**Background**

A mail-order shop for 1/16 radio-controlled tanks sells a recoil unit that carries the gun. Its customers also want to raise and lower the gun by radio. The shop needs a servo gun elevation gear set, sold as a kit that owners fit in their own turrets.

**Goals**

- Swing the gun through 30 degrees and hold it anywhere while powered, against an unbalance of up to 0.15 N m.
- Some controllers send fixed pulses of 1 to 2 ms; others can be set out to 0.5 to 2.5 ms. With fixed pulses, the owner must be able to match the travel to any tank between 15 and 30 degrees, to within 3 degrees.
- Free play at the gun of no more than 0.5 degree.
- No more than 20 g added to the turret.
- Fitting with a small screwdriver.

**Constraints**

- The recoil unit has a flat flank with three holes for 2 mm tapping screws, 5 mm deep, in a straight line 13, 18 and 23 mm behind the trunnion. The whole unit behind the trunnion lies within 30 mm of it.
- Free room reaches 80 mm behind the trunnion and 40 mm out from the flank. Turret floors and walls differ from tank to tank.
- The controller supplies 4.8 to 6 V and 50 Hz pulses through a three-pin header at 2.54 mm pitch, supply in the middle, up to 200 mm away. At 4.8 V it gives 1 W running and 1 A in short peaks.
- A closed turret in the sun reaches 50 °C.
- 500 kits a year, at a middle price: cost matters, but smooth movement sells the kit.
- The maker is a small filament-printing workshop with bench tools. It has no gear-cutting machine and no money for moulds.

---

**What the gun asks of a small servo**

The gun needs 0.15 N m at the trunnion, held for as long as the owner leaves it raised. The lasting torque therefore counts, and not the stall torque. The travel is 30 degrees. A hobby servo turns about 90 degrees on pulses of 1 to 2 ms and 180 degrees on 0.5 to 2.5 ms, so there is motion to trade for torque.

A standard-size servo is about 40 mm tall before anything is fitted to its shaft, and weighs around 40 g. It fails on both room and mass. I take a 12 g metal-gear micro servo, bought whole with its lead and plug. Its case is 23 x 11.5 mm, 28 mm tall over the spline and 32 mm long over the ears. At 4.8 V it stalls at 0.16 N m, and I allow 0.055 N m as lasting torque. Coupled straight to the trunnion it would give about a third of what the gun needs.

**Gears or a pushrod**

A horn and pushrod is the usual cheap answer. For 15 degrees each way from 45 degrees of servo each way, its ratio at mid travel is sin 45 / sin 15 = 2.7. That gives 0.055 x 2.7 = 0.15 N m, with nothing left for friction. It also moves the gun unevenly and adds two pivots with play.

A pinion and toothed sector keep one ratio over the whole travel. They are also easy to change: a different pinion gives a different travel on the same sector.

**Seven pinions for fixed pulses**

With the full 180 degrees of servo, 30 degrees of gun needs 6:1. I use 12 teeth on a sector cut from a wheel of 72. On fixed pulses the same pinion gives 90 x 12/72 = 15 degrees. Pinions of 16, 20 and 24 teeth give 20, 25 and 30 degrees, so any tank between 15 and 30 is within 2.5 degrees of one of them. Three pinions of 12, 18 and 24 would leave errors of up to 3.75 degrees, and 14, 18 and 22 would stop short of 30.

The nearest pinion can be too large, though. It then drives the gun against the tank's own stop and stalls the servo there, at 0.7 x 4.8 = 3.4 W where the controller gives 1 W. The next smaller of these four can leave the gun almost 5 degrees short. Pinions of 14, 18 and 22 teeth therefore fill the gaps, at 17.5, 22.5 and 27.5 degrees. On fixed pulses the owner takes the largest pinion that doesn't overdrive the tank, and loses less than 2.5 degrees.

The price is torque at the gun:

- 12 teeth: 0.055 x 6 = 0.33 N m
- 14 teeth: 0.28 N m
- 16 teeth: 0.25 N m
- 18 teeth: 0.22 N m
- 20 teeth: 0.20 N m
- 22 teeth: 0.18 N m
- 24 teeth: 0.165 N m

The last is only a tenth above the load, before losses in the mesh. Owners whose controllers can be set should use the 12.

Centre distances run from 42 to 48 mm in steps of 1 mm. The owner moves the servo to suit and fixes it by its ears or with tape. A bracket would have to suit every turret, so the kit has none.

**Teeth that a filament printer can make**

At module 1 a tooth is 1.57 - 0.1 = 1.47 mm thick at the pitch circle, which is several printed lines. The face is 3 mm wide. The 12-tooth pinion is the worst case, with 0.055 / 0.006 = 9.2 N at the teeth, or 27 N at stall. With a form factor of 0.25, the roots see 9.2 / (3 x 1 x 0.25) = 12 MPa lasting and 36 MPa at stall. PETG breaks at about 50 MPa.

Module 0.5 on the same pitch circle would run more finely, but it reaches 27 / (3 x 0.5 x 0.34) = 53 MPa at stall.

Ten teeth would also run into the hub. They would put the root radius at 3.75 mm, and the 8 mm hub would fill the bottoms of the gaps.

Each tooth is thinned by 0.1 mm, for 0.2 mm of backlash. That absorbs printing error and a servo set slightly close. At the 36 mm pitch radius it is 0.2 / 36 rad, or 0.32 degree of gun.

**Holding a plastic pinion on a brass spline**

The servo's spline is 3.9 mm across and 2.5 mm long. I take it as 15 teeth, to be counted on a sample before the broach is ordered. A plain bore would touch only the narrow tips of the spline. Instead, fifteen ribs in the socket fill the grooves 0.24 mm deep over about 1.95 mm. Their bearing stress is 55 / (15 x 1.83 x 0.24 x 1.95) = 4 MPa lasting and 12 MPa at stall, if all of them share.

Above the ribs, towards the servo, the socket has a plain 3.9 mm mouth that sits on the shaft's collar and keeps the tooth force from rocking the pinion. After the lead-in and the collar's broken edge, only about 0.4 mm of it bears.

An M2 x 4 screw clamps a 1.2 mm web against the end of the spline. Its head lies 0.5 mm below the outer face, in a 4.4 mm recess. The hub clears the servo's tower by 0.3 mm. It also clears the small pip beside the shaft by 0.75 mm.

**A sector that follows the recoil unit's holes**

The sector has nine teeth at 5 degrees each. The travel uses 15 degrees each way and the teeth reach 22.5, so one tooth stays spare at each end for a servo fitted off centre. Its 8 mm tail carries three 2.2 mm holes at 13, 18 and 23 mm. The web is 2 mm thick and the toothed rim 3 mm, to match the pinions.

At stall, the moment at the outer hole is 27 x 13 = 350 N mm at mid travel, and about a third more at one end. On an 8 x 2 mm section less the hole that is 22 MPa at most, and the piece is already 11 mm wide there.

The sector's inner face and the pinion's outer face lie in the plane of the flank. The 12-tooth tips come no nearer than 42 - 6.85 = 35 mm to the trunnion, and the recoil unit ends at 30.

**Printing and sizing**

At 500 kits a year, eight moulds can't be paid for and there is no gear cutter. All eight gears are printed. PLA softens not far above 50 °C; PETG holds to about 70.

The pinions print with the hub up, so the layers lie in the plane of the tooth load. The web then has to bridge the screw recess, so a slot and a square, one layer each, give it straight spans. A printer can't hold the socket's size, so it is drilled and then broached once, with 0.3 mm of chip room below the ribs. The sector prints with its rim up and needs no later work.

**Lead and supply**

The servo's own lead, about 250 mm long with its plug, ends in a three-way plug at 2.54 mm pitch with supply in the middle. It leaves under a hood at the foot of the case. I estimate 0.2 A running and 0.7 A stalled at 4.8 V.

**Fitting and service**

1. Power the servo and centre it.
2. Push the chosen pinion on until its web meets the spline, and fit the M2 screw.
3. Screw the sector to the recoil unit with three 2 x 6 tapping screws. A fourth is a spare.
4. Bring the servo into mesh at mid travel and fix it.
5. Set the end limits, if the controller has them.

To change the travel, take the servo out, remove the M2 screw, swap the pinion and fix the servo at its new distance.

**Check against the brief**

- **Travel of 30 degrees:** met only if the servo turns its full 180 degrees on long pulses (180 x 12/72 = 30) or 90 on fixed ones (90 x 24/72 = 30), to be measured. If it falls short, 14 teeth serve on long pulses, but fixed ones need more than 24.
- **Matching on fixed pulses:** met if the servo turns 90 degrees on them. The pinions go in steps of 90 x 2/72 = 2.5 degrees, so the largest that a tank can take leaves its gun less than 2.5 degrees short. Each kit has three more pieces to print and broach than it would with four pinions. The servo's 90 degrees on fixed pulses are to be measured, since any more would overdrive a tank of 15 even with 12 teeth.
- **Unbalance of 0.15 N m:** met with 12 to 20 teeth if the servo lasts at the 0.055 N m that I allow, to be tested hot. With 22 the margin is a fifth before losses and with 24 a tenth, so both are to be tested; if they fail, the kit needs a stronger servo.
- **Holding:** met while powered, on the same terms, with 22 and 24 teeth again to be tested. There is no brake, and the gun can sink when the tank is switched off.
- **Free play of 0.5 degree:** to be tested. The mesh takes 0.32; the servo's own slack and any error in the centres add to it. Centres 0.16 mm too wide use up the rest, so a way to set them has to be worked out.
- **Mass:** met before wider teeth, tape and packing, at about 14.5 g fitted with 12 teeth and 16 g with 24. Together these may add 4 g at most.
- **Room:** met. The gears and servo stand 31.3 mm out from the flank, which leaves 8.7 mm for the lead. They reach at most 71 mm behind the trunnion.
- **Recoil unit:** met. The screws enter its holes by 4 mm.
- **Supply:** voltage, plug and lead length are met. Running power of 0.2 x 4.8 = 0.96 W and the stall current are estimates, to be measured. In proportion to stall, though, the full load on 24 teeth draws 0.7 x 0.05 / 0.16 = 0.22 A, or 1.05 W. That misses 1 W, so a servo that draws less must be found.
- **50 °C:** not shown. Holding the gun keeps 0.15 / 0.036 = 4.2 N on the teeth; their creep, the grip of the ribs and the teeth at stall are to be tested hot.
- **Small screwdriver:** met for the screws in the kit, but not for fixing the servo. The kit holds no tape or ear screws for the servo, so the owner must add them. Double-sided tape must go into the kit, with printed packing to reach floors and walls that differ, both tested to hold the servo in mesh at 50 °C. The sizes of both have to be worked out from measured turrets. Pushing a pinion on takes an estimated 40 N by hand, to be tested.
- **Smooth movement:** not shown. Printed teeth and the servo's own steps can make the gun jerk, so every pinion is to be tried under load and the teeth refined if needed.
- **Price:** not costed. The servo and the work on 3500 pinions a year have to be priced before release.

The weakest spot is a stall on the 12-tooth pinion. At 6 V the servo gives about 0.20 N m and the roots reach 44 MPa, which they will bear only briefly, if at all at 50 °C. The pinions' teeth and the sector's rim must be made wider than 3 mm. The pinions of 20, 22 and 24 teeth can also drive the sector out of mesh on long pulses, and that of 18 takes it to the very end of its teeth. Nothing in the kit stops either, so the end limits must be set; on fixed pulses, the pinion must suit the tank's travel.

I have yet to put the wider teeth, a servo that draws less, a way to set the centres, the tape and the packing into the model below. They hold up its release until they have passed their tests.

design.py (build123d, millimetres) builds the pieces and their assembly, and ends with product, the parts list, where each made piece names the folder of its shop programs. Its other words: bodies: what moves as one, the first standing still; joins: how the copies of a body hold; joints: a tree, each at 0 in the pose drawn; couples: gears, screws, belts and cables; cables: drawn only; order: each copy with the way it comes from, and how far; show: about six seconds of the product at work; stands: false if it is held, hung or bolted down; mounted: what a wall, door or bench holds; beside: lies by the product; hosted: borne by the machine named in part_of; part_of: the larger machine; yearly: how many are made in a year; spec: the ratings, loads, sizes and flows of such a product; drives: what moves each axis; tools: tool points with their payload.

FILE: design.py
"""Servo gun elevation gear set for a 1/16 model tank: a bought metal-gear micro servo, seven printed pinions and a printed toothed sector."""

from math import acos, cos, degrees, radians, sin, tan

from build123d import *

# Servo frame: X along the case toward the output, Z along the shaft from the bottom; heights below are Z.

UP = (Align.CENTER, Align.CENTER, Align.MIN)
DOWN = (Align.CENTER, Align.CENTER, Align.MAX)

# Printed teeth
MODULE = 1
PRESSURE_ANGLE = 20
DEDENDUM = 1.25
THINNING = 0.1  # off each tooth: 0.2 of backlash in the mesh
TIP_R = 0.25
ROOT_R = 0.35

# Printed pinions; the socket mates with the 3.9 mm, 15-tooth micro servo spline and its collar
PINION_TEETH = (12, 14, 16, 18, 20, 22, 24)
PINION_ADDENDUM = 0.85
PINION_FACE = 3
PINION_H = 7
HUB_D = 8
HUB_EDGE_R = 0.7
SOCKET_DEEP = 3.7  # the hub clears the servo's tower by 0.3
SOCKET_LEAD_IN = 0.3
MOUTH_DEEP = 1.2  # drilled plain; it sits on the collar, so that the tooth force doesn't rock the pinion
DRILL_POINT = 118
RIB_TIP_D = 3.4  # below the mouth, ribs fill the spline's grooves and carry the torque
SOCKET_GRIP = 0.01  # a light press on each flank and tip of the spline; the centre screw keeps it on
CHIP_ROOM = 0.3  # under the ribs, for the broach
SCREW_HOLE_D = 2.2  # clears M2 and 2 mm tapping screws
HEAD_ROOM_D = 4.4  # recess for the pinion screw's head
PINION_WEB = 1.2
LAYER = 0.1

# Printed sector; its origin is the trunnion, its tail lies along -X
SECTOR_WHEEL_TEETH = 72
SECTOR_TEETH = 9
SECTOR_MIDDLE = -5  # degrees from the tail's line to the middle tooth
RIM_R = 32
RIM_T = 3
WEB_T = 2
TAIL_W = 8
TAIL_END = 9.5
TAIL_CORNER = 24
TAIL_KNEE = 14
TAIL_R = 0.5
TAIL_HOLES = (13, 18, 23)
TAIL_SINK = 0.2

# Servo, bought whole with its lead and plug; its motor, gears, bearings, potentiometer and board stay undrawn
CASE_L = 23
CASE_W = 11.5
CASE_H = 20
CASE_R = 0.8
EDGE_R = 0.25
BOTTOM_R = 0.4
SEAMS = (7, 14.7)  # between bottom cover, middle case and top cover
SEAM_W = 0.1
EAR_SPAN = 32
EAR_T = 1.6
EAR_R = 1.5
EAR_HOLE_D = 2
EAR_HOLE_PITCH = 28
OUTPUT_X = 5.7  # the small tower stands at X = 0
TOWER_D = 11.3
TOWER_H = 24
SMALL_TOWER_D = 6.2
WAIST_R = 1.5
PIP_D = 1.9
PIP_H = 1
SHAFT_RECESS_D, SHAFT_RECESS_DEEP = 6.2, 0.4
PANEL_X, PANEL_L, PANEL_W, PANEL_DEEP = -7.3, 6.8, 10, 0.15  # sunk panel in the top
DIMPLE_D, DIMPLE_DEEP = 2.2, 0.3  # in the middle of the bottom
SLOPE_L = 4.6
SLOPE_H = 2.3
HOOD_W = 4
HOOD_T = 0.9
HOOD_PROUD = 0.5
HOOD_BOTTOM = 3
HOOD_TOP = 7.5
LEAD_ANGLE = 45
LEAD_DEEP = 2  # of the lead's way in under the hood
SCREW_INSET = 1.2
SCREW_SEATS = {-1: 0.7, 1: 2.9}  # height of the heads' seats at the motor end and the output end
NOTCH_R = 1.05

# The servo's output: 15-tooth micro servo spline, tapped M2
SPLINE_D = 3.9
SPLINE_TEETH = 15
SPLINE_L = 2.5
SPLINE_TOP = 28
SPLINE_CHAMFER = 0.25
SPLINE_GROOVE_W = 0.2  # at its root, which is the neck
SPLINE_FLANK = 25
NECK_D = 3.3
COLLAR_TOP = 25.1  # the collar is as wide as the spline
OUTPUT_Z = 18.5  # the shaft's inner end
RUN_PLAY = 0.05
BREAK = 0.1
THREAD_D, THREAD_PITCH, THREAD_DEEP = 2, 0.4, 3.8

# Screws: diameter, length, head diameter, head height
CASE_SCREW = (1, 16, 1.9, 0.7)  # the servo's own
SECTOR_SCREW = (2, 6, 3.4, 1.4)
PINION_SCREW = (2, 4, 4, 1.6)

# Lead, and its three-way plug for 2.54 mm servo headers
WIRE_D = 1.1
WIRE_PLAY = 0.1
PLUG_L, PLUG_W, PLUG_T = 14, 7.9, 2.6
PLUG_PITCH = 2.54
PLUG_KEY = 0.5
PLUG_MOUTH, PLUG_MOUTH_DEEP = 1.6, 1.3
WINDOW_X, WINDOW_L, WINDOW_W, WINDOW_DEEP = 9.4, 2.2, 1.8, 0.5
LATCH_L, LATCH_W = 2.6, 1.3

# Where things lie
SERVO_AT, SERVO_YAW, SERVO_LEAN = (-30, -12, 10.5), 10, 7
TRUNNION_ANGLE = 47  # from the case's length, about the output shaft
SPARE_PINIONS = {  # x, y, turn
    14: (-5, -21.5, 8), 16: (28, 25.5, 19), 18: (8, -7, 12), 20: (9.7, 15.3, 4), 22: (26, -24, 5), 24: (31.4, 2, 3),
}
SPARE_SCREW_AT, SPARE_SCREW_YAW = (-4.7, -0.5), 41
PLUG_AT = (-33.5, -6.5, PLUG_T / 2)  # under the servo
COIL = [  # x, y, z and bank of the flat lead
    (-18.4, -12, 7.3, 80), (-18.6, -15.5, 2.6, 45), (-20.3, -18.6, 1.3, 30), (-23.8, -21.5, 1.3, 30), (-29.4, -22.8, 1.3, 30),
    (-35.3, -21.6, 1.3, 30), (-39.2, -18.4, 1.2, 20), (-41.5, -13.5, 0.8, 0), (-43.3, -6, 0.6, 0), (-42.8, 3, 0.6, 0),
    (-38, 10.5, 0.6, 0), (-31, 14, 0.6, 0), (-24.5, 13.8, 0.8, 10), (-20.6, 11.8, 1, 20), (-17.6, 7.8, 1.2, 30),
    (-15.8, 1.5, 3.4, 55), (-15.5, -5.5, 6.3, 60), (-16.8, -12.5, 7.5, 60), (-22.5, -17.4, 7.4, 55), (-29.8, -19.2, 6, 50),
    (-34.9, -17.5, 3.4, 40), (-38, -13, 1.2, 20), (-39.3, -7, 0.6, 0), (-38, 0, 0.6, 0), (-32, 4.3, 0.6, 0),
    (-25.5, 3.8, 0.6, 0), (-21.2, 1.6, 0.6, 0), (-17.7, -1.4, 0.9, 10), (-15.4, -6.2, 2, 30), (-15.6, -11.4, 3.8, 40),
    (-19, -16.5, 4.8, 35), (-23.9, -19.9, 4.4, 30), (-29.8, -21.5, 4, 25), (-35.8, -21.5, 4, 20), (-40.3, -19.6, 4, 0),
    (-42, -15.5, 3.6, 0), (-41.3, -11, 3, 0), (-38.3, -7.8, 2.4, 0),
]

# Ratings at 4.8 V
SERVO_RANGE = 90
STALL_NM = 0.16
RATED_NM = 0.055
SERVO_SPEED = 500
GUN_NM = 0.15

CENTRES = MODULE * (PINION_TEETH[0] + SECTOR_WHEEL_TEETH) / 2
GUN_RATIO = PINION_TEETH[0] / SECTOR_WHEEL_TEETH
SCREW_X, SCREW_Y = CASE_L / 2 - SCREW_INSET, CASE_W / 2 - SCREW_INSET
SOCKET_FLOOR = PINION_H - SOCKET_DEEP
PINION_BACK = SPLINE_TOP + SOCKET_FLOOR
HOOD_INSIDE = CASE_L / 2 + HOOD_PROUD - HOOD_T
LEAD_WAY = Pos(HOOD_INSIDE, 0, HOOD_BOTTOM) * Rot(0, LEAD_ANGLE, 0) * Pos(0, 0, -(WIRE_D + WIRE_PLAY) / 2)  # the lead runs out along its X


def polar(radius, angle):
    return radius * cos(radians(angle)), radius * sin(radians(angle))


def gear_outline(teeth, addendum=1):
    """Involute spur teeth, the first of them on +X."""
    pitch_r = MODULE * teeth / 2
    base, root, tip = pitch_r * cos(radians(PRESSURE_ANGLE)), pitch_r - MODULE * DEDENDUM, pitch_r + MODULE * addendum
    start = base if base > root + 0.2 * MODULE else root

    def involute(radius):
        angle = acos(min(base / radius, 1))
        return degrees(tan(angle) - angle)

    at_base = 90 / teeth - degrees(THINNING / (2 * pitch_r)) + involute(pitch_r)
    flank = [(r, at_base - involute(r)) for r in (start + (tip - start) * f for f in (0, 0.2, 0.45, 0.7, 1))]
    foot = flank[0][1]
    with BuildLine() as pitch:
        for side in (-1, 1):
            Spline([polar(r, side * a) for r, a in flank])
            if start > root:
                Line(polar(root, side * foot), polar(start, side * foot))
            RadiusArc(polar(root, side * foot), polar(root, side * 180 / teeth), -side * root)
        RadiusArc(polar(tip, -flank[-1][1]), polar(tip, flank[-1][1]), -tip)
        for (radius, angle), corner_r in ((flank[-1], TIP_R), ((root, foot), ROOT_R)):
            fillet([pitch.vertices().sort_by_distance(polar(radius, side * angle))[0] for side in (-1, 1)], corner_r)
    with BuildSketch() as outline:
        make_face([edge.rotate(Axis.Z, 360 * k / teeth) for k in range(teeth) for edge in pitch.edges()])
    return outline.sketch


def spline_outline(root_d=NECK_D, grip=0):
    """The servo's spline, a tooth on +X; with a grip, the hole that is so much tighter all round."""
    deep, lean = SPLINE_D - root_d, tan(radians(SPLINE_FLANK))
    root_w = SPLINE_GROOVE_W / 2 + (root_d - NECK_D) / 2 * lean + grip / cos(radians(SPLINE_FLANK))
    mouth_w = root_w + deep * lean
    with BuildSketch() as outline:
        Circle(SPLINE_D / 2 - grip)
        with PolarLocations(root_d / 2, SPLINE_TEETH, start_angle=180 / SPLINE_TEETH):
            Polygon((0, -root_w), (deep, -mouth_w), (deep, mouth_w), (0, root_w), align=None, mode=Mode.SUBTRACT)
    return outline.sketch


def socket_outline():
    return spline_outline(RIB_TIP_D, SOCKET_GRIP)


def make_pinion(teeth):
    outline, socket = gear_outline(teeth, PINION_ADDENDUM), socket_outline()
    head_room = SOCKET_FLOOR - PINION_WEB
    with BuildPart() as pinion:
        extrude(outline, PINION_FACE)
        Cylinder(HUB_D / 2, PINION_H, align=UP)
        fillet(pinion.edges().group_by(Axis.Z)[-1], HUB_EDGE_R)
        with Locations((0, 0, PINION_H)):
            CounterSinkHole(SPLINE_D / 2, SPLINE_D / 2 + SOCKET_LEAD_IN, MOUTH_DEEP, 90)
        with Locations((0, 0, PINION_H - MOUTH_DEEP)):
            Cone(0, SPLINE_D / 2, SPLINE_D / 2 / tan(radians(DRILL_POINT / 2)), align=DOWN, mode=Mode.SUBTRACT)
        extrude(Pos(0, 0, SOCKET_FLOOR) * socket, SOCKET_DEEP, mode=Mode.SUBTRACT)
        with Locations((0, 0, SOCKET_FLOOR)):
            Cylinder(SPLINE_D / 2, CHIP_ROOM, align=UP, mode=Mode.SUBTRACT)
        Hole(SCREW_HOLE_D / 2)
        Cylinder(HEAD_ROOM_D / 2, head_room, align=UP, mode=Mode.SUBTRACT)
        # A slot and a square, one layer each, let the web bridge the recess
        with BuildSketch(Plane.XY.offset(head_room)):
            Circle(HEAD_ROOM_D / 2)
            Rectangle(HEAD_ROOM_D, SCREW_HOLE_D + LAYER, mode=Mode.INTERSECT)
        extrude(amount=LAYER, mode=Mode.SUBTRACT)
        with Locations((0, 0, head_room)):
            Box(SCREW_HOLE_D + LAYER, SCREW_HOLE_D + LAYER, 2 * LAYER, align=UP, mode=Mode.SUBTRACT)
    return pinion.part


def make_pinion_12():
    return make_pinion(PINION_TEETH[0])


def make_pinion_14():
    return make_pinion(PINION_TEETH[1])


def make_pinion_16():
    return make_pinion(PINION_TEETH[2])


def make_pinion_18():
    return make_pinion(PINION_TEETH[3])


def make_pinion_20():
    return make_pinion(PINION_TEETH[4])


def make_pinion_22():
    return make_pinion(PINION_TEETH[5])


def make_pinion_24():
    return make_pinion(PINION_TEETH[6])


def make_sector():
    root, beyond = MODULE * (SECTOR_WHEEL_TEETH / 2 - DEDENDUM), MODULE * SECTOR_WHEEL_TEETH
    half = 180 * SECTOR_TEETH / SECTOR_WHEEL_TEETH
    first, last = 180 + SECTOR_MIDDLE - half, 180 + SECTOR_MIDDLE + half
    wheel = gear_outline(SECTOR_WHEEL_TEETH)
    with BuildSketch() as plan:
        Polygon(
            (-TAIL_END, -TAIL_W / 2), (-TAIL_END, TAIL_W / 2), (-TAIL_CORNER, TAIL_W / 2), polar(RIM_R, first),
            polar(beyond, first), polar(beyond, last), polar(root, last), (-TAIL_KNEE, -TAIL_W / 2), align=None,
        )
        fillet([v for v in plan.vertices() if abs(abs(v.Y) - TAIL_W / 2) < 1e-4], TAIL_R)
        add(wheel, mode=Mode.INTERSECT)
    with BuildPart() as sector:
        extrude(plan.sketch, RIM_T)
        with Locations((0, 0, WEB_T)):
            Cylinder(RIM_R, RIM_T, align=UP, mode=Mode.SUBTRACT)
        with Locations([(-r, 0, WEB_T) for r in TAIL_HOLES]):
            CounterSinkHole(SCREW_HOLE_D / 2, SCREW_HOLE_D / 2 + TAIL_SINK, WEB_T, 90)
    return sector.part


def tower_outline():
    """The output tower and the small tower beside it, blended at the waist."""
    near, far = SMALL_TOWER_D / 2 + WAIST_R, TOWER_D / 2 + WAIST_R
    angle = degrees(acos((near**2 + OUTPUT_X**2 - far**2) / (2 * near * OUTPUT_X)))
    small, large = Vector(0, 0), Vector(OUTPUT_X, 0)
    waists = [Vector(polar(near, side * angle)) for side in (1, -1)]
    on_small, on_large = ([w + (centre - w).normalized() * WAIST_R for w in waists] for centre in (small, large))
    with BuildSketch() as outline:
        with BuildLine():
            ThreePointArc(on_small[0], (-SMALL_TOWER_D / 2, 0), on_small[1])
            RadiusArc(on_small[1], on_large[1], WAIST_R)
            ThreePointArc(on_large[1], (OUTPUT_X + TOWER_D / 2, 0), on_large[0])
            RadiusArc(on_large[0], on_small[0], WAIST_R)
        make_face()
    return outline.sketch


def make_servo_case():
    tower, ear_z = tower_outline(), SEAMS[1]
    with BuildPart() as case:
        with BuildSketch():
            RectangleRounded(CASE_L, CASE_W, CASE_R)
        extrude(amount=CASE_H)
        split(bisect_by=Plane((CASE_L / 2 - SLOPE_L, 0, 0), z_dir=(-SLOPE_H, 0, SLOPE_L)), keep=Keep.TOP)
        fillet([e for e in case.edges() if e.bounding_box().max.Z < SLOPE_H + BREAK], BOTTOM_R)
        fillet(case.edges().group_by(Axis.Z)[-1], EDGE_R)
        with BuildSketch(*[Plane.XY.offset(z) for z in SEAMS]):
            Rectangle(EAR_SPAN, EAR_SPAN)
            RectangleRounded(CASE_L - 2 * SEAM_W, CASE_W - 2 * SEAM_W, CASE_R - SEAM_W, mode=Mode.SUBTRACT)
        extrude(amount=-SEAM_W, mode=Mode.SUBTRACT)
        with BuildSketch(Plane.XY.offset(ear_z)):
            RectangleRounded(EAR_SPAN, CASE_W, EAR_R)
            with GridLocations(EAR_HOLE_PITCH, 0, 2, 1):
                Circle(EAR_HOLE_D / 2, mode=Mode.SUBTRACT)
        extrude(amount=EAR_T)
        extrude(Pos(0, 0, ear_z) * tower, TOWER_H - ear_z)
        fillet(case.edges().group_by(Axis.Z)[-1], EDGE_R)
        with Locations((0, 0, TOWER_H)):
            Cylinder(PIP_D / 2, PIP_H, align=UP)
        fillet(case.edges().group_by(Axis.Z)[-1], EDGE_R)
        with Locations((OUTPUT_X, 0, TOWER_H)):
            CounterBoreHole((SPLINE_D + RUN_PLAY) / 2, SHAFT_RECESS_D / 2, SHAFT_RECESS_DEEP, TOWER_H - OUTPUT_Z)
        with BuildSketch(Plane.XY.offset(CASE_H)):
            with Locations((PANEL_X, 0)):
                RectangleRounded(PANEL_L, PANEL_W, EDGE_R)
        extrude(amount=-PANEL_DEEP, mode=Mode.SUBTRACT)
        Cone(DIMPLE_D / 2, DIMPLE_D / 2 - DIMPLE_DEEP, DIMPLE_DEEP, align=UP, mode=Mode.SUBTRACT)
        # The lead comes out under a hood
        with Locations((HOOD_INSIDE, 0, HOOD_BOTTOM)):
            Box(HOOD_T, HOOD_W, HOOD_TOP - HOOD_BOTTOM, align=(Align.MIN, Align.CENTER, Align.MIN))
        with Locations(LEAD_WAY):
            Box(2 * LEAD_DEEP, 3 * WIRE_D + WIRE_PLAY, WIRE_D + WIRE_PLAY, mode=Mode.SUBTRACT)
        # Four long screws sit in notches at the corners
        for end, seat in SCREW_SEATS.items():
            with BuildSketch(Plane.XY.offset(seat)):
                with Locations((end * (SCREW_X + NOTCH_R), 0)), GridLocations(0, 2 * (SCREW_Y + NOTCH_R), 1, 2):
                    RectangleRounded(4 * NOTCH_R, 4 * NOTCH_R, NOTCH_R)
            extrude(amount=-seat, mode=Mode.SUBTRACT)
            with Locations((end * SCREW_X, 0, seat)), GridLocations(0, 2 * SCREW_Y, 1, 2):
                Cylinder(CASE_SCREW[0] / 2, CASE_SCREW[1] + CASE_SCREW[0], align=UP, mode=Mode.SUBTRACT)
    return case.part


def make_output_shaft():
    """Collar, neck and spline; the shaft's inner end lies on z = 0."""
    outline, top, collar = spline_outline(), SPLINE_TOP - OUTPUT_Z, COLLAR_TOP - OUTPUT_Z
    with BuildPart() as shaft:
        with Locations((0, 0, top)):
            Cylinder(SPLINE_D / 2, SPLINE_L, align=DOWN)
        chamfer(shaft.edges().filter_by(GeomType.CIRCLE), SPLINE_CHAMFER)
        extrude(outline, top, mode=Mode.INTERSECT)
        Cylinder(SPLINE_D / 2, collar, align=UP)
        chamfer(shaft.edges().filter_by_position(Axis.Z, collar, collar + BREAK), BREAK)
        Cylinder(NECK_D / 2, top - SPLINE_L, align=UP)
        with Locations((0, 0, top)):
            CounterSinkHole(THREAD_D / 2, THREAD_D / 2 + BREAK, THREAD_DEEP, 90)
    return shaft.part


def make_screw(diameter, length, head_d, head_h):
    """A pan-head screw with a cross recess."""
    with BuildPart() as screw:
        Cylinder(head_d / 2, head_h, align=UP)
        fillet(screw.edges().group_by(Axis.Z)[-1], head_h / 2)
        Cylinder(diameter / 2, length, align=DOWN)
        chamfer(screw.edges().group_by(Axis.Z)[0], diameter / 8)
        for plane in (Plane.XZ, Plane.YZ):
            with BuildSketch(plane):
                with Locations((0, head_h)):
                    Trapezoid(0.6 * head_d, 0.7 * head_h, 60, rotation=180, align=(Align.CENTER, Align.MIN))
            extrude(amount=diameter / 8, both=True, mode=Mode.SUBTRACT)
    return screw.part


def make_plug():
    """The lead enters at the origin; each way has its socket, and a latch that ends at a window."""
    with BuildPart() as plug:
        Box(PLUG_L, PLUG_W, PLUG_T, align=(Align.MIN, Align.CENTER, Align.CENTER))
        chamfer(plug.edges().filter_by(Axis.X).group_by(Axis.Z)[0], PLUG_KEY)
        with GridLocations(0, PLUG_PITCH, 1, 3):
            with Locations((PLUG_L, 0, 0)):
                Box(PLUG_L, WIRE_D, WIRE_D, mode=Mode.SUBTRACT)
            Box(2 * PLUG_MOUTH_DEEP, PLUG_MOUTH, PLUG_MOUTH, mode=Mode.SUBTRACT)
        with BuildSketch(Plane.XY.offset(PLUG_T / 2)):
            with Locations((WINDOW_X + WINDOW_L / 2, 0)), GridLocations(0, PLUG_PITCH, 1, 3):
                Rectangle(WINDOW_L + LATCH_L, WINDOW_W, align=(Align.MAX, Align.CENTER))
                with Locations((-WINDOW_L, 0)):
                    Rectangle(LATCH_L, LATCH_W, align=(Align.MAX, Align.CENTER), mode=Mode.SUBTRACT)
        extrude(amount=-WINDOW_DEEP, mode=Mode.SUBTRACT)
    return plug.part


SERVO = Pos(SERVO_AT) * Rot(0, 0, SERVO_YAW) * Rot(0, SERVO_LEAN, 0) * Rot(-90, 0, 0)
MESH = SERVO * Pos(OUTPUT_X, 0, PINION_BACK) * Rot(180, 0, 0) * Rot(0, 0, TRUNNION_ANGLE)
PINION = MESH * Rot(0, 0, 180 / PINION_TEETH[0])
OUTPUT = PINION * Pos(0, 0, PINION_BACK - OUTPUT_Z) * Rot(180, 0, 0)
TRUNNION = MESH * Pos(CENTRES, 0, 0) * Rot(0, 0, -SECTOR_MIDDLE)
PLUG = Pos(PLUG_AT) * Rot(0, 0, SERVO_YAW)
SCREW_TILT = degrees((SECTOR_SCREW[2] - SECTOR_SCREW[0]) / 2 / (SECTOR_SCREW[1] - SECTOR_SCREW[0] / 8))
SPARE_SCREW = Pos(*SPARE_SCREW_AT, SECTOR_SCREW[2] / 2 * cos(radians(SCREW_TILT))) * Rot(0, 0, SPARE_SCREW_YAW) * Rot(0, 90 - SCREW_TILT, 0)


def spare(teeth):
    x, y, turn = SPARE_PINIONS[teeth]
    return Pos(x, y, 0) * Rot(0, 0, turn)


def spot(place, *point):
    return [round(v, 3) for v in (place * Pos(*point)).position]


def way(place, *direction):
    return [round(v, 6) for v in (place * Pos(*direction)).position - place.position]


def core(k):
    """One core of the lead (-1 brown, 0 red, 1 orange): from the servo, out under the hood and round the coil to the plug."""
    lead = SERVO * LEAD_WAY
    route = [(spot(lead, x, k * WIRE_D, 0), way(lead, 1, 0, 0)) for x in (-LEAD_DEEP, 0)]
    middles = [lead.position, *(Vector(p[:3]) for p in COIL), Vector(PLUG_AT)]
    for before, here, after, (*_, bank) in zip(middles, middles[1:], middles[2:], COIL):
        along = ((here - before).normalized() + (after - here).normalized()).normalized()
        outward = Vector(0, 0, 1).cross(along).normalized().rotate(Axis((0, 0, 0), along), -bank)
        route.append((spot(Pos(here), *(outward * k * WIRE_D)), way(Pos(here), *along)))
    route.append((spot(PLUG, PLUG_MOUTH_DEEP, k * PLUG_PITCH, 0), way(PLUG, 1, 0, 0)))
    return [["servo", point, direction] for point, direction in route]


if __name__ == "__main__":
    case_screw, sector_screw = make_screw(*CASE_SCREW), make_screw(*SECTOR_SCREW)
    assembly = Compound(children=[
        SERVO * make_servo_case(),  # Servo case-1
        OUTPUT * make_output_shaft(),  # Output shaft-1
        *[SERVO * Pos(end * SCREW_X, side * SCREW_Y, seat) * Rot(180, 0, 0) * case_screw for end, seat in SCREW_SEATS.items() for side in (-1, 1)],  # Case screw
        PLUG * make_plug(),  # Plug-1
        PINION * make_pinion_12(),  # Pinion 12-1
        SERVO * Pos(OUTPUT_X, 0, SPLINE_TOP + PINION_WEB) * make_screw(*PINION_SCREW),  # Pinion screw-1
        TRUNNION * make_sector(),  # Sector-1
        *[TRUNNION * Pos(-r, 0, WEB_T) * sector_screw for r in TAIL_HOLES],  # Sector screw
        SPARE_SCREW * sector_screw,  # Spare screw-1
        spare(14) * make_pinion_14(),  # Pinion 14-1
        spare(16) * make_pinion_16(),  # Pinion 16-1
        spare(18) * make_pinion_18(),  # Pinion 18-1
        spare(20) * make_pinion_20(),  # Pinion 20-1
        spare(22) * make_pinion_22(),  # Pinion 22-1
        spare(24) * make_pinion_24(),  # Pinion 24-1
    ])


def printed(folder):
    return {"folder": folder, "material": FILAMENT, "finish": "white plastic"}


def of_servo(material, finish, grams, **more):
    return {"bought": SERVO_UNIT, "material": material, "finish": finish, "grams": grams, **more}


def tapping_screw(sizes, pitch, grams):
    d, length, head_d, _ = sizes
    return {
        "bought": f"tapping screw for plastics {d} x {length}, pan head {head_d}, cross recess", "material": "steel", "finish": "nickel", "grams": grams,
        "threads": [{"male": True, "d": d, "pitch": -pitch, "from": [0, 0, 0], "to": [0, 0, -length]}],
    }


def hinge(name, body, place, **more):
    return {"name": name, "type": "hinge", "on": "servo", "moves": body, "at": spot(place, 0, 0, 0), "axis": ABOVE, **more}


def put(*copies, side=None, travel=20):
    return {"put": list(copies), "from": side or ABOVE, "travel": travel}


def first(*copies):
    return {"put": list(copies)}


ABOVE, BELOW = way(SERVO, 0, 0, 1), way(SERVO, 0, 0, -1)
FILAMENT = "PETG"
SERVO_UNIT = "hobby servo EMAX ES08MA II, analog, metal gears, potentiometer feedback, 12 g, 4.8 to 6 V, 0.16 N m, with lead and plug"
SHAFT_THREAD = {"male": False, "d": THREAD_D, "pitch": THREAD_PITCH, "from": [0, 0, SPLINE_TOP - OUTPUT_Z], "to": [0, 0, SPLINE_TOP - OUTPUT_Z - THREAD_DEEP]}
SECTOR_SCREWS = [f"Sector screw-{n}" for n in (1, 2, 3)]
CASE_SCREWS = [f"Case screw-{n}" for n in (1, 2, 3, 4)]
SPARES = ["Pinion 14-1", "Pinion 16-1", "Pinion 18-1", "Pinion 20-1", "Pinion 22-1", "Pinion 24-1", "Spare screw-1"]

product = {
    "name": "Servo gun elevation gear set",
    "yearly": 500,
    "part_of": "1/16 model tank turret with recoil unit",
    "stands": False,
    "mounted": ["Servo case-1"],  # by its ears or by tape, where the chosen pinion meshes
    "beside": SPARES,
    "pieces": {
        **{f"Pinion {teeth}": printed(f"pinion_{teeth}") for teeth in PINION_TEETH},
        "Sector": printed("sector"),
        "Servo case": of_servo("PBT-GF30", "black plastic", 10.3),
        "Output shaft": of_servo("brass", "brass", 0.8, threads=[SHAFT_THREAD]),
        "Case screw": of_servo("steel", "nickel", 0.1),
        "Plug": of_servo("PA6", "black plastic", 0.5),
        "Pinion screw": {"bought": "ISO7045 M2x4", "finish": "blackened steel"},  # from the servo's bag
        "Sector screw": {**tapping_screw(SECTOR_SCREW, 0.7, 0.2), "hosted": True},
        "Spare screw": tapping_screw(SECTOR_SCREW, 0.7, 0.2),
    },
    "bodies": {
        "servo": ["Servo case-1"],
        "output": ["Output shaft-1", "Pinion 12-1", "Pinion screw-1"],
        "gun": ["Sector-1", *SECTOR_SCREWS],
    },
    "joins": [["Pinion 12-1", "Output shaft-1", "press"]],
    "joints": [
        hinge("servo output", "output", SERVO * Pos(OUTPUT_X, 0, TOWER_H), range=[-SERVO_RANGE, SERVO_RANGE]),
        # The trunnion is the tank's. The larger pinions give this travel on less of the servo's, set in the tank's controller.
        hinge("gun elevation", "gun", TRUNNION, range=[-SERVO_RANGE * GUN_RATIO, SERVO_RANGE * GUN_RATIO], hosted=True),
    ],
    "couples": [{"follows": "gun elevation", "drive": "servo output", "ratio": -GUN_RATIO, "between": ["Sector-1", "Pinion 12-1"]}],
    "drives": [{"joint": "servo output", "by": ["Servo case-1", "Output shaft-1"], "rated": RATED_NM, "peak": STALL_NM, "speed": SERVO_SPEED, "brake": False}],
    "tools": [{"on": "Sector-1", "at": spot(TRUNNION, -TAIL_HOLES[1], 0, 0), "payload_kg": 0.8}],
    # Supply: one rail of 4.8 to 6 V from the tank's controller, 0.2 A running and 0.7 A stalled, through the 3 A plug on the red and brown cores.
    # Command: pulses at 50 Hz on the orange core; 1.5 ms is mid travel, 1 to 2 ms gives half of the range and 0.5 to 2.5 ms all of it.
    # The motor's driver and the potentiometer are inside the servo. There is no brake and no stop button: the tank's main switch cuts the rail.
    "cables": [{"d": WIRE_D, "finish": finish, "through": core(k)} for k, finish in ((-1, "#5a3028 plastic"), (0, "#b02820 plastic"), (1, "#e89a30 plastic"))],
    "order": [
        first("Servo case-1", "Output shaft-1", *CASE_SCREWS, "Plug-1"),
        put("Pinion 12-1", travel=10),
        put("Pinion screw-1", travel=10),
        # The screws fix the sector to the recoil unit, and it is the servo that is then moved into mesh
        {"group": "sector", "steps": [first("Sector-1"), put(*SECTOR_SCREWS, side=BELOW, travel=10)]},
        put("@sector", travel=10),
        put(*SPARES, side=[0, 0, 1]),
    ],
    "show": [
        {"move": {"servo output": SERVO_RANGE}, "seconds": 1.5},
        {"move": {"servo output": -SERVO_RANGE}, "seconds": 2.5},
        {"move": {"servo output": SERVO_RANGE / 2}, "seconds": 1.2},
        {"move": {"servo output": 0}, "seconds": 0.8},
    ],
    # Mass as fitted: the maker's 12 g for the servo, and an estimate of 2.5 g for one pinion, the sector and their screws
    "spec": {
        "grams": 14.5, "volts": 4.8, "watts": 1,
        "loads": [{"joint": "servo output", "newton_metres": STALL_NM}],
        "work": [{"drive": "servo output", "by": "motor", "out": "gun elevation", "travel": 2 * SERVO_RANGE * GUN_RATIO, "newtons": 1000 * GUN_NM, "rated": 1000 * RATED_NM}],
    },
}
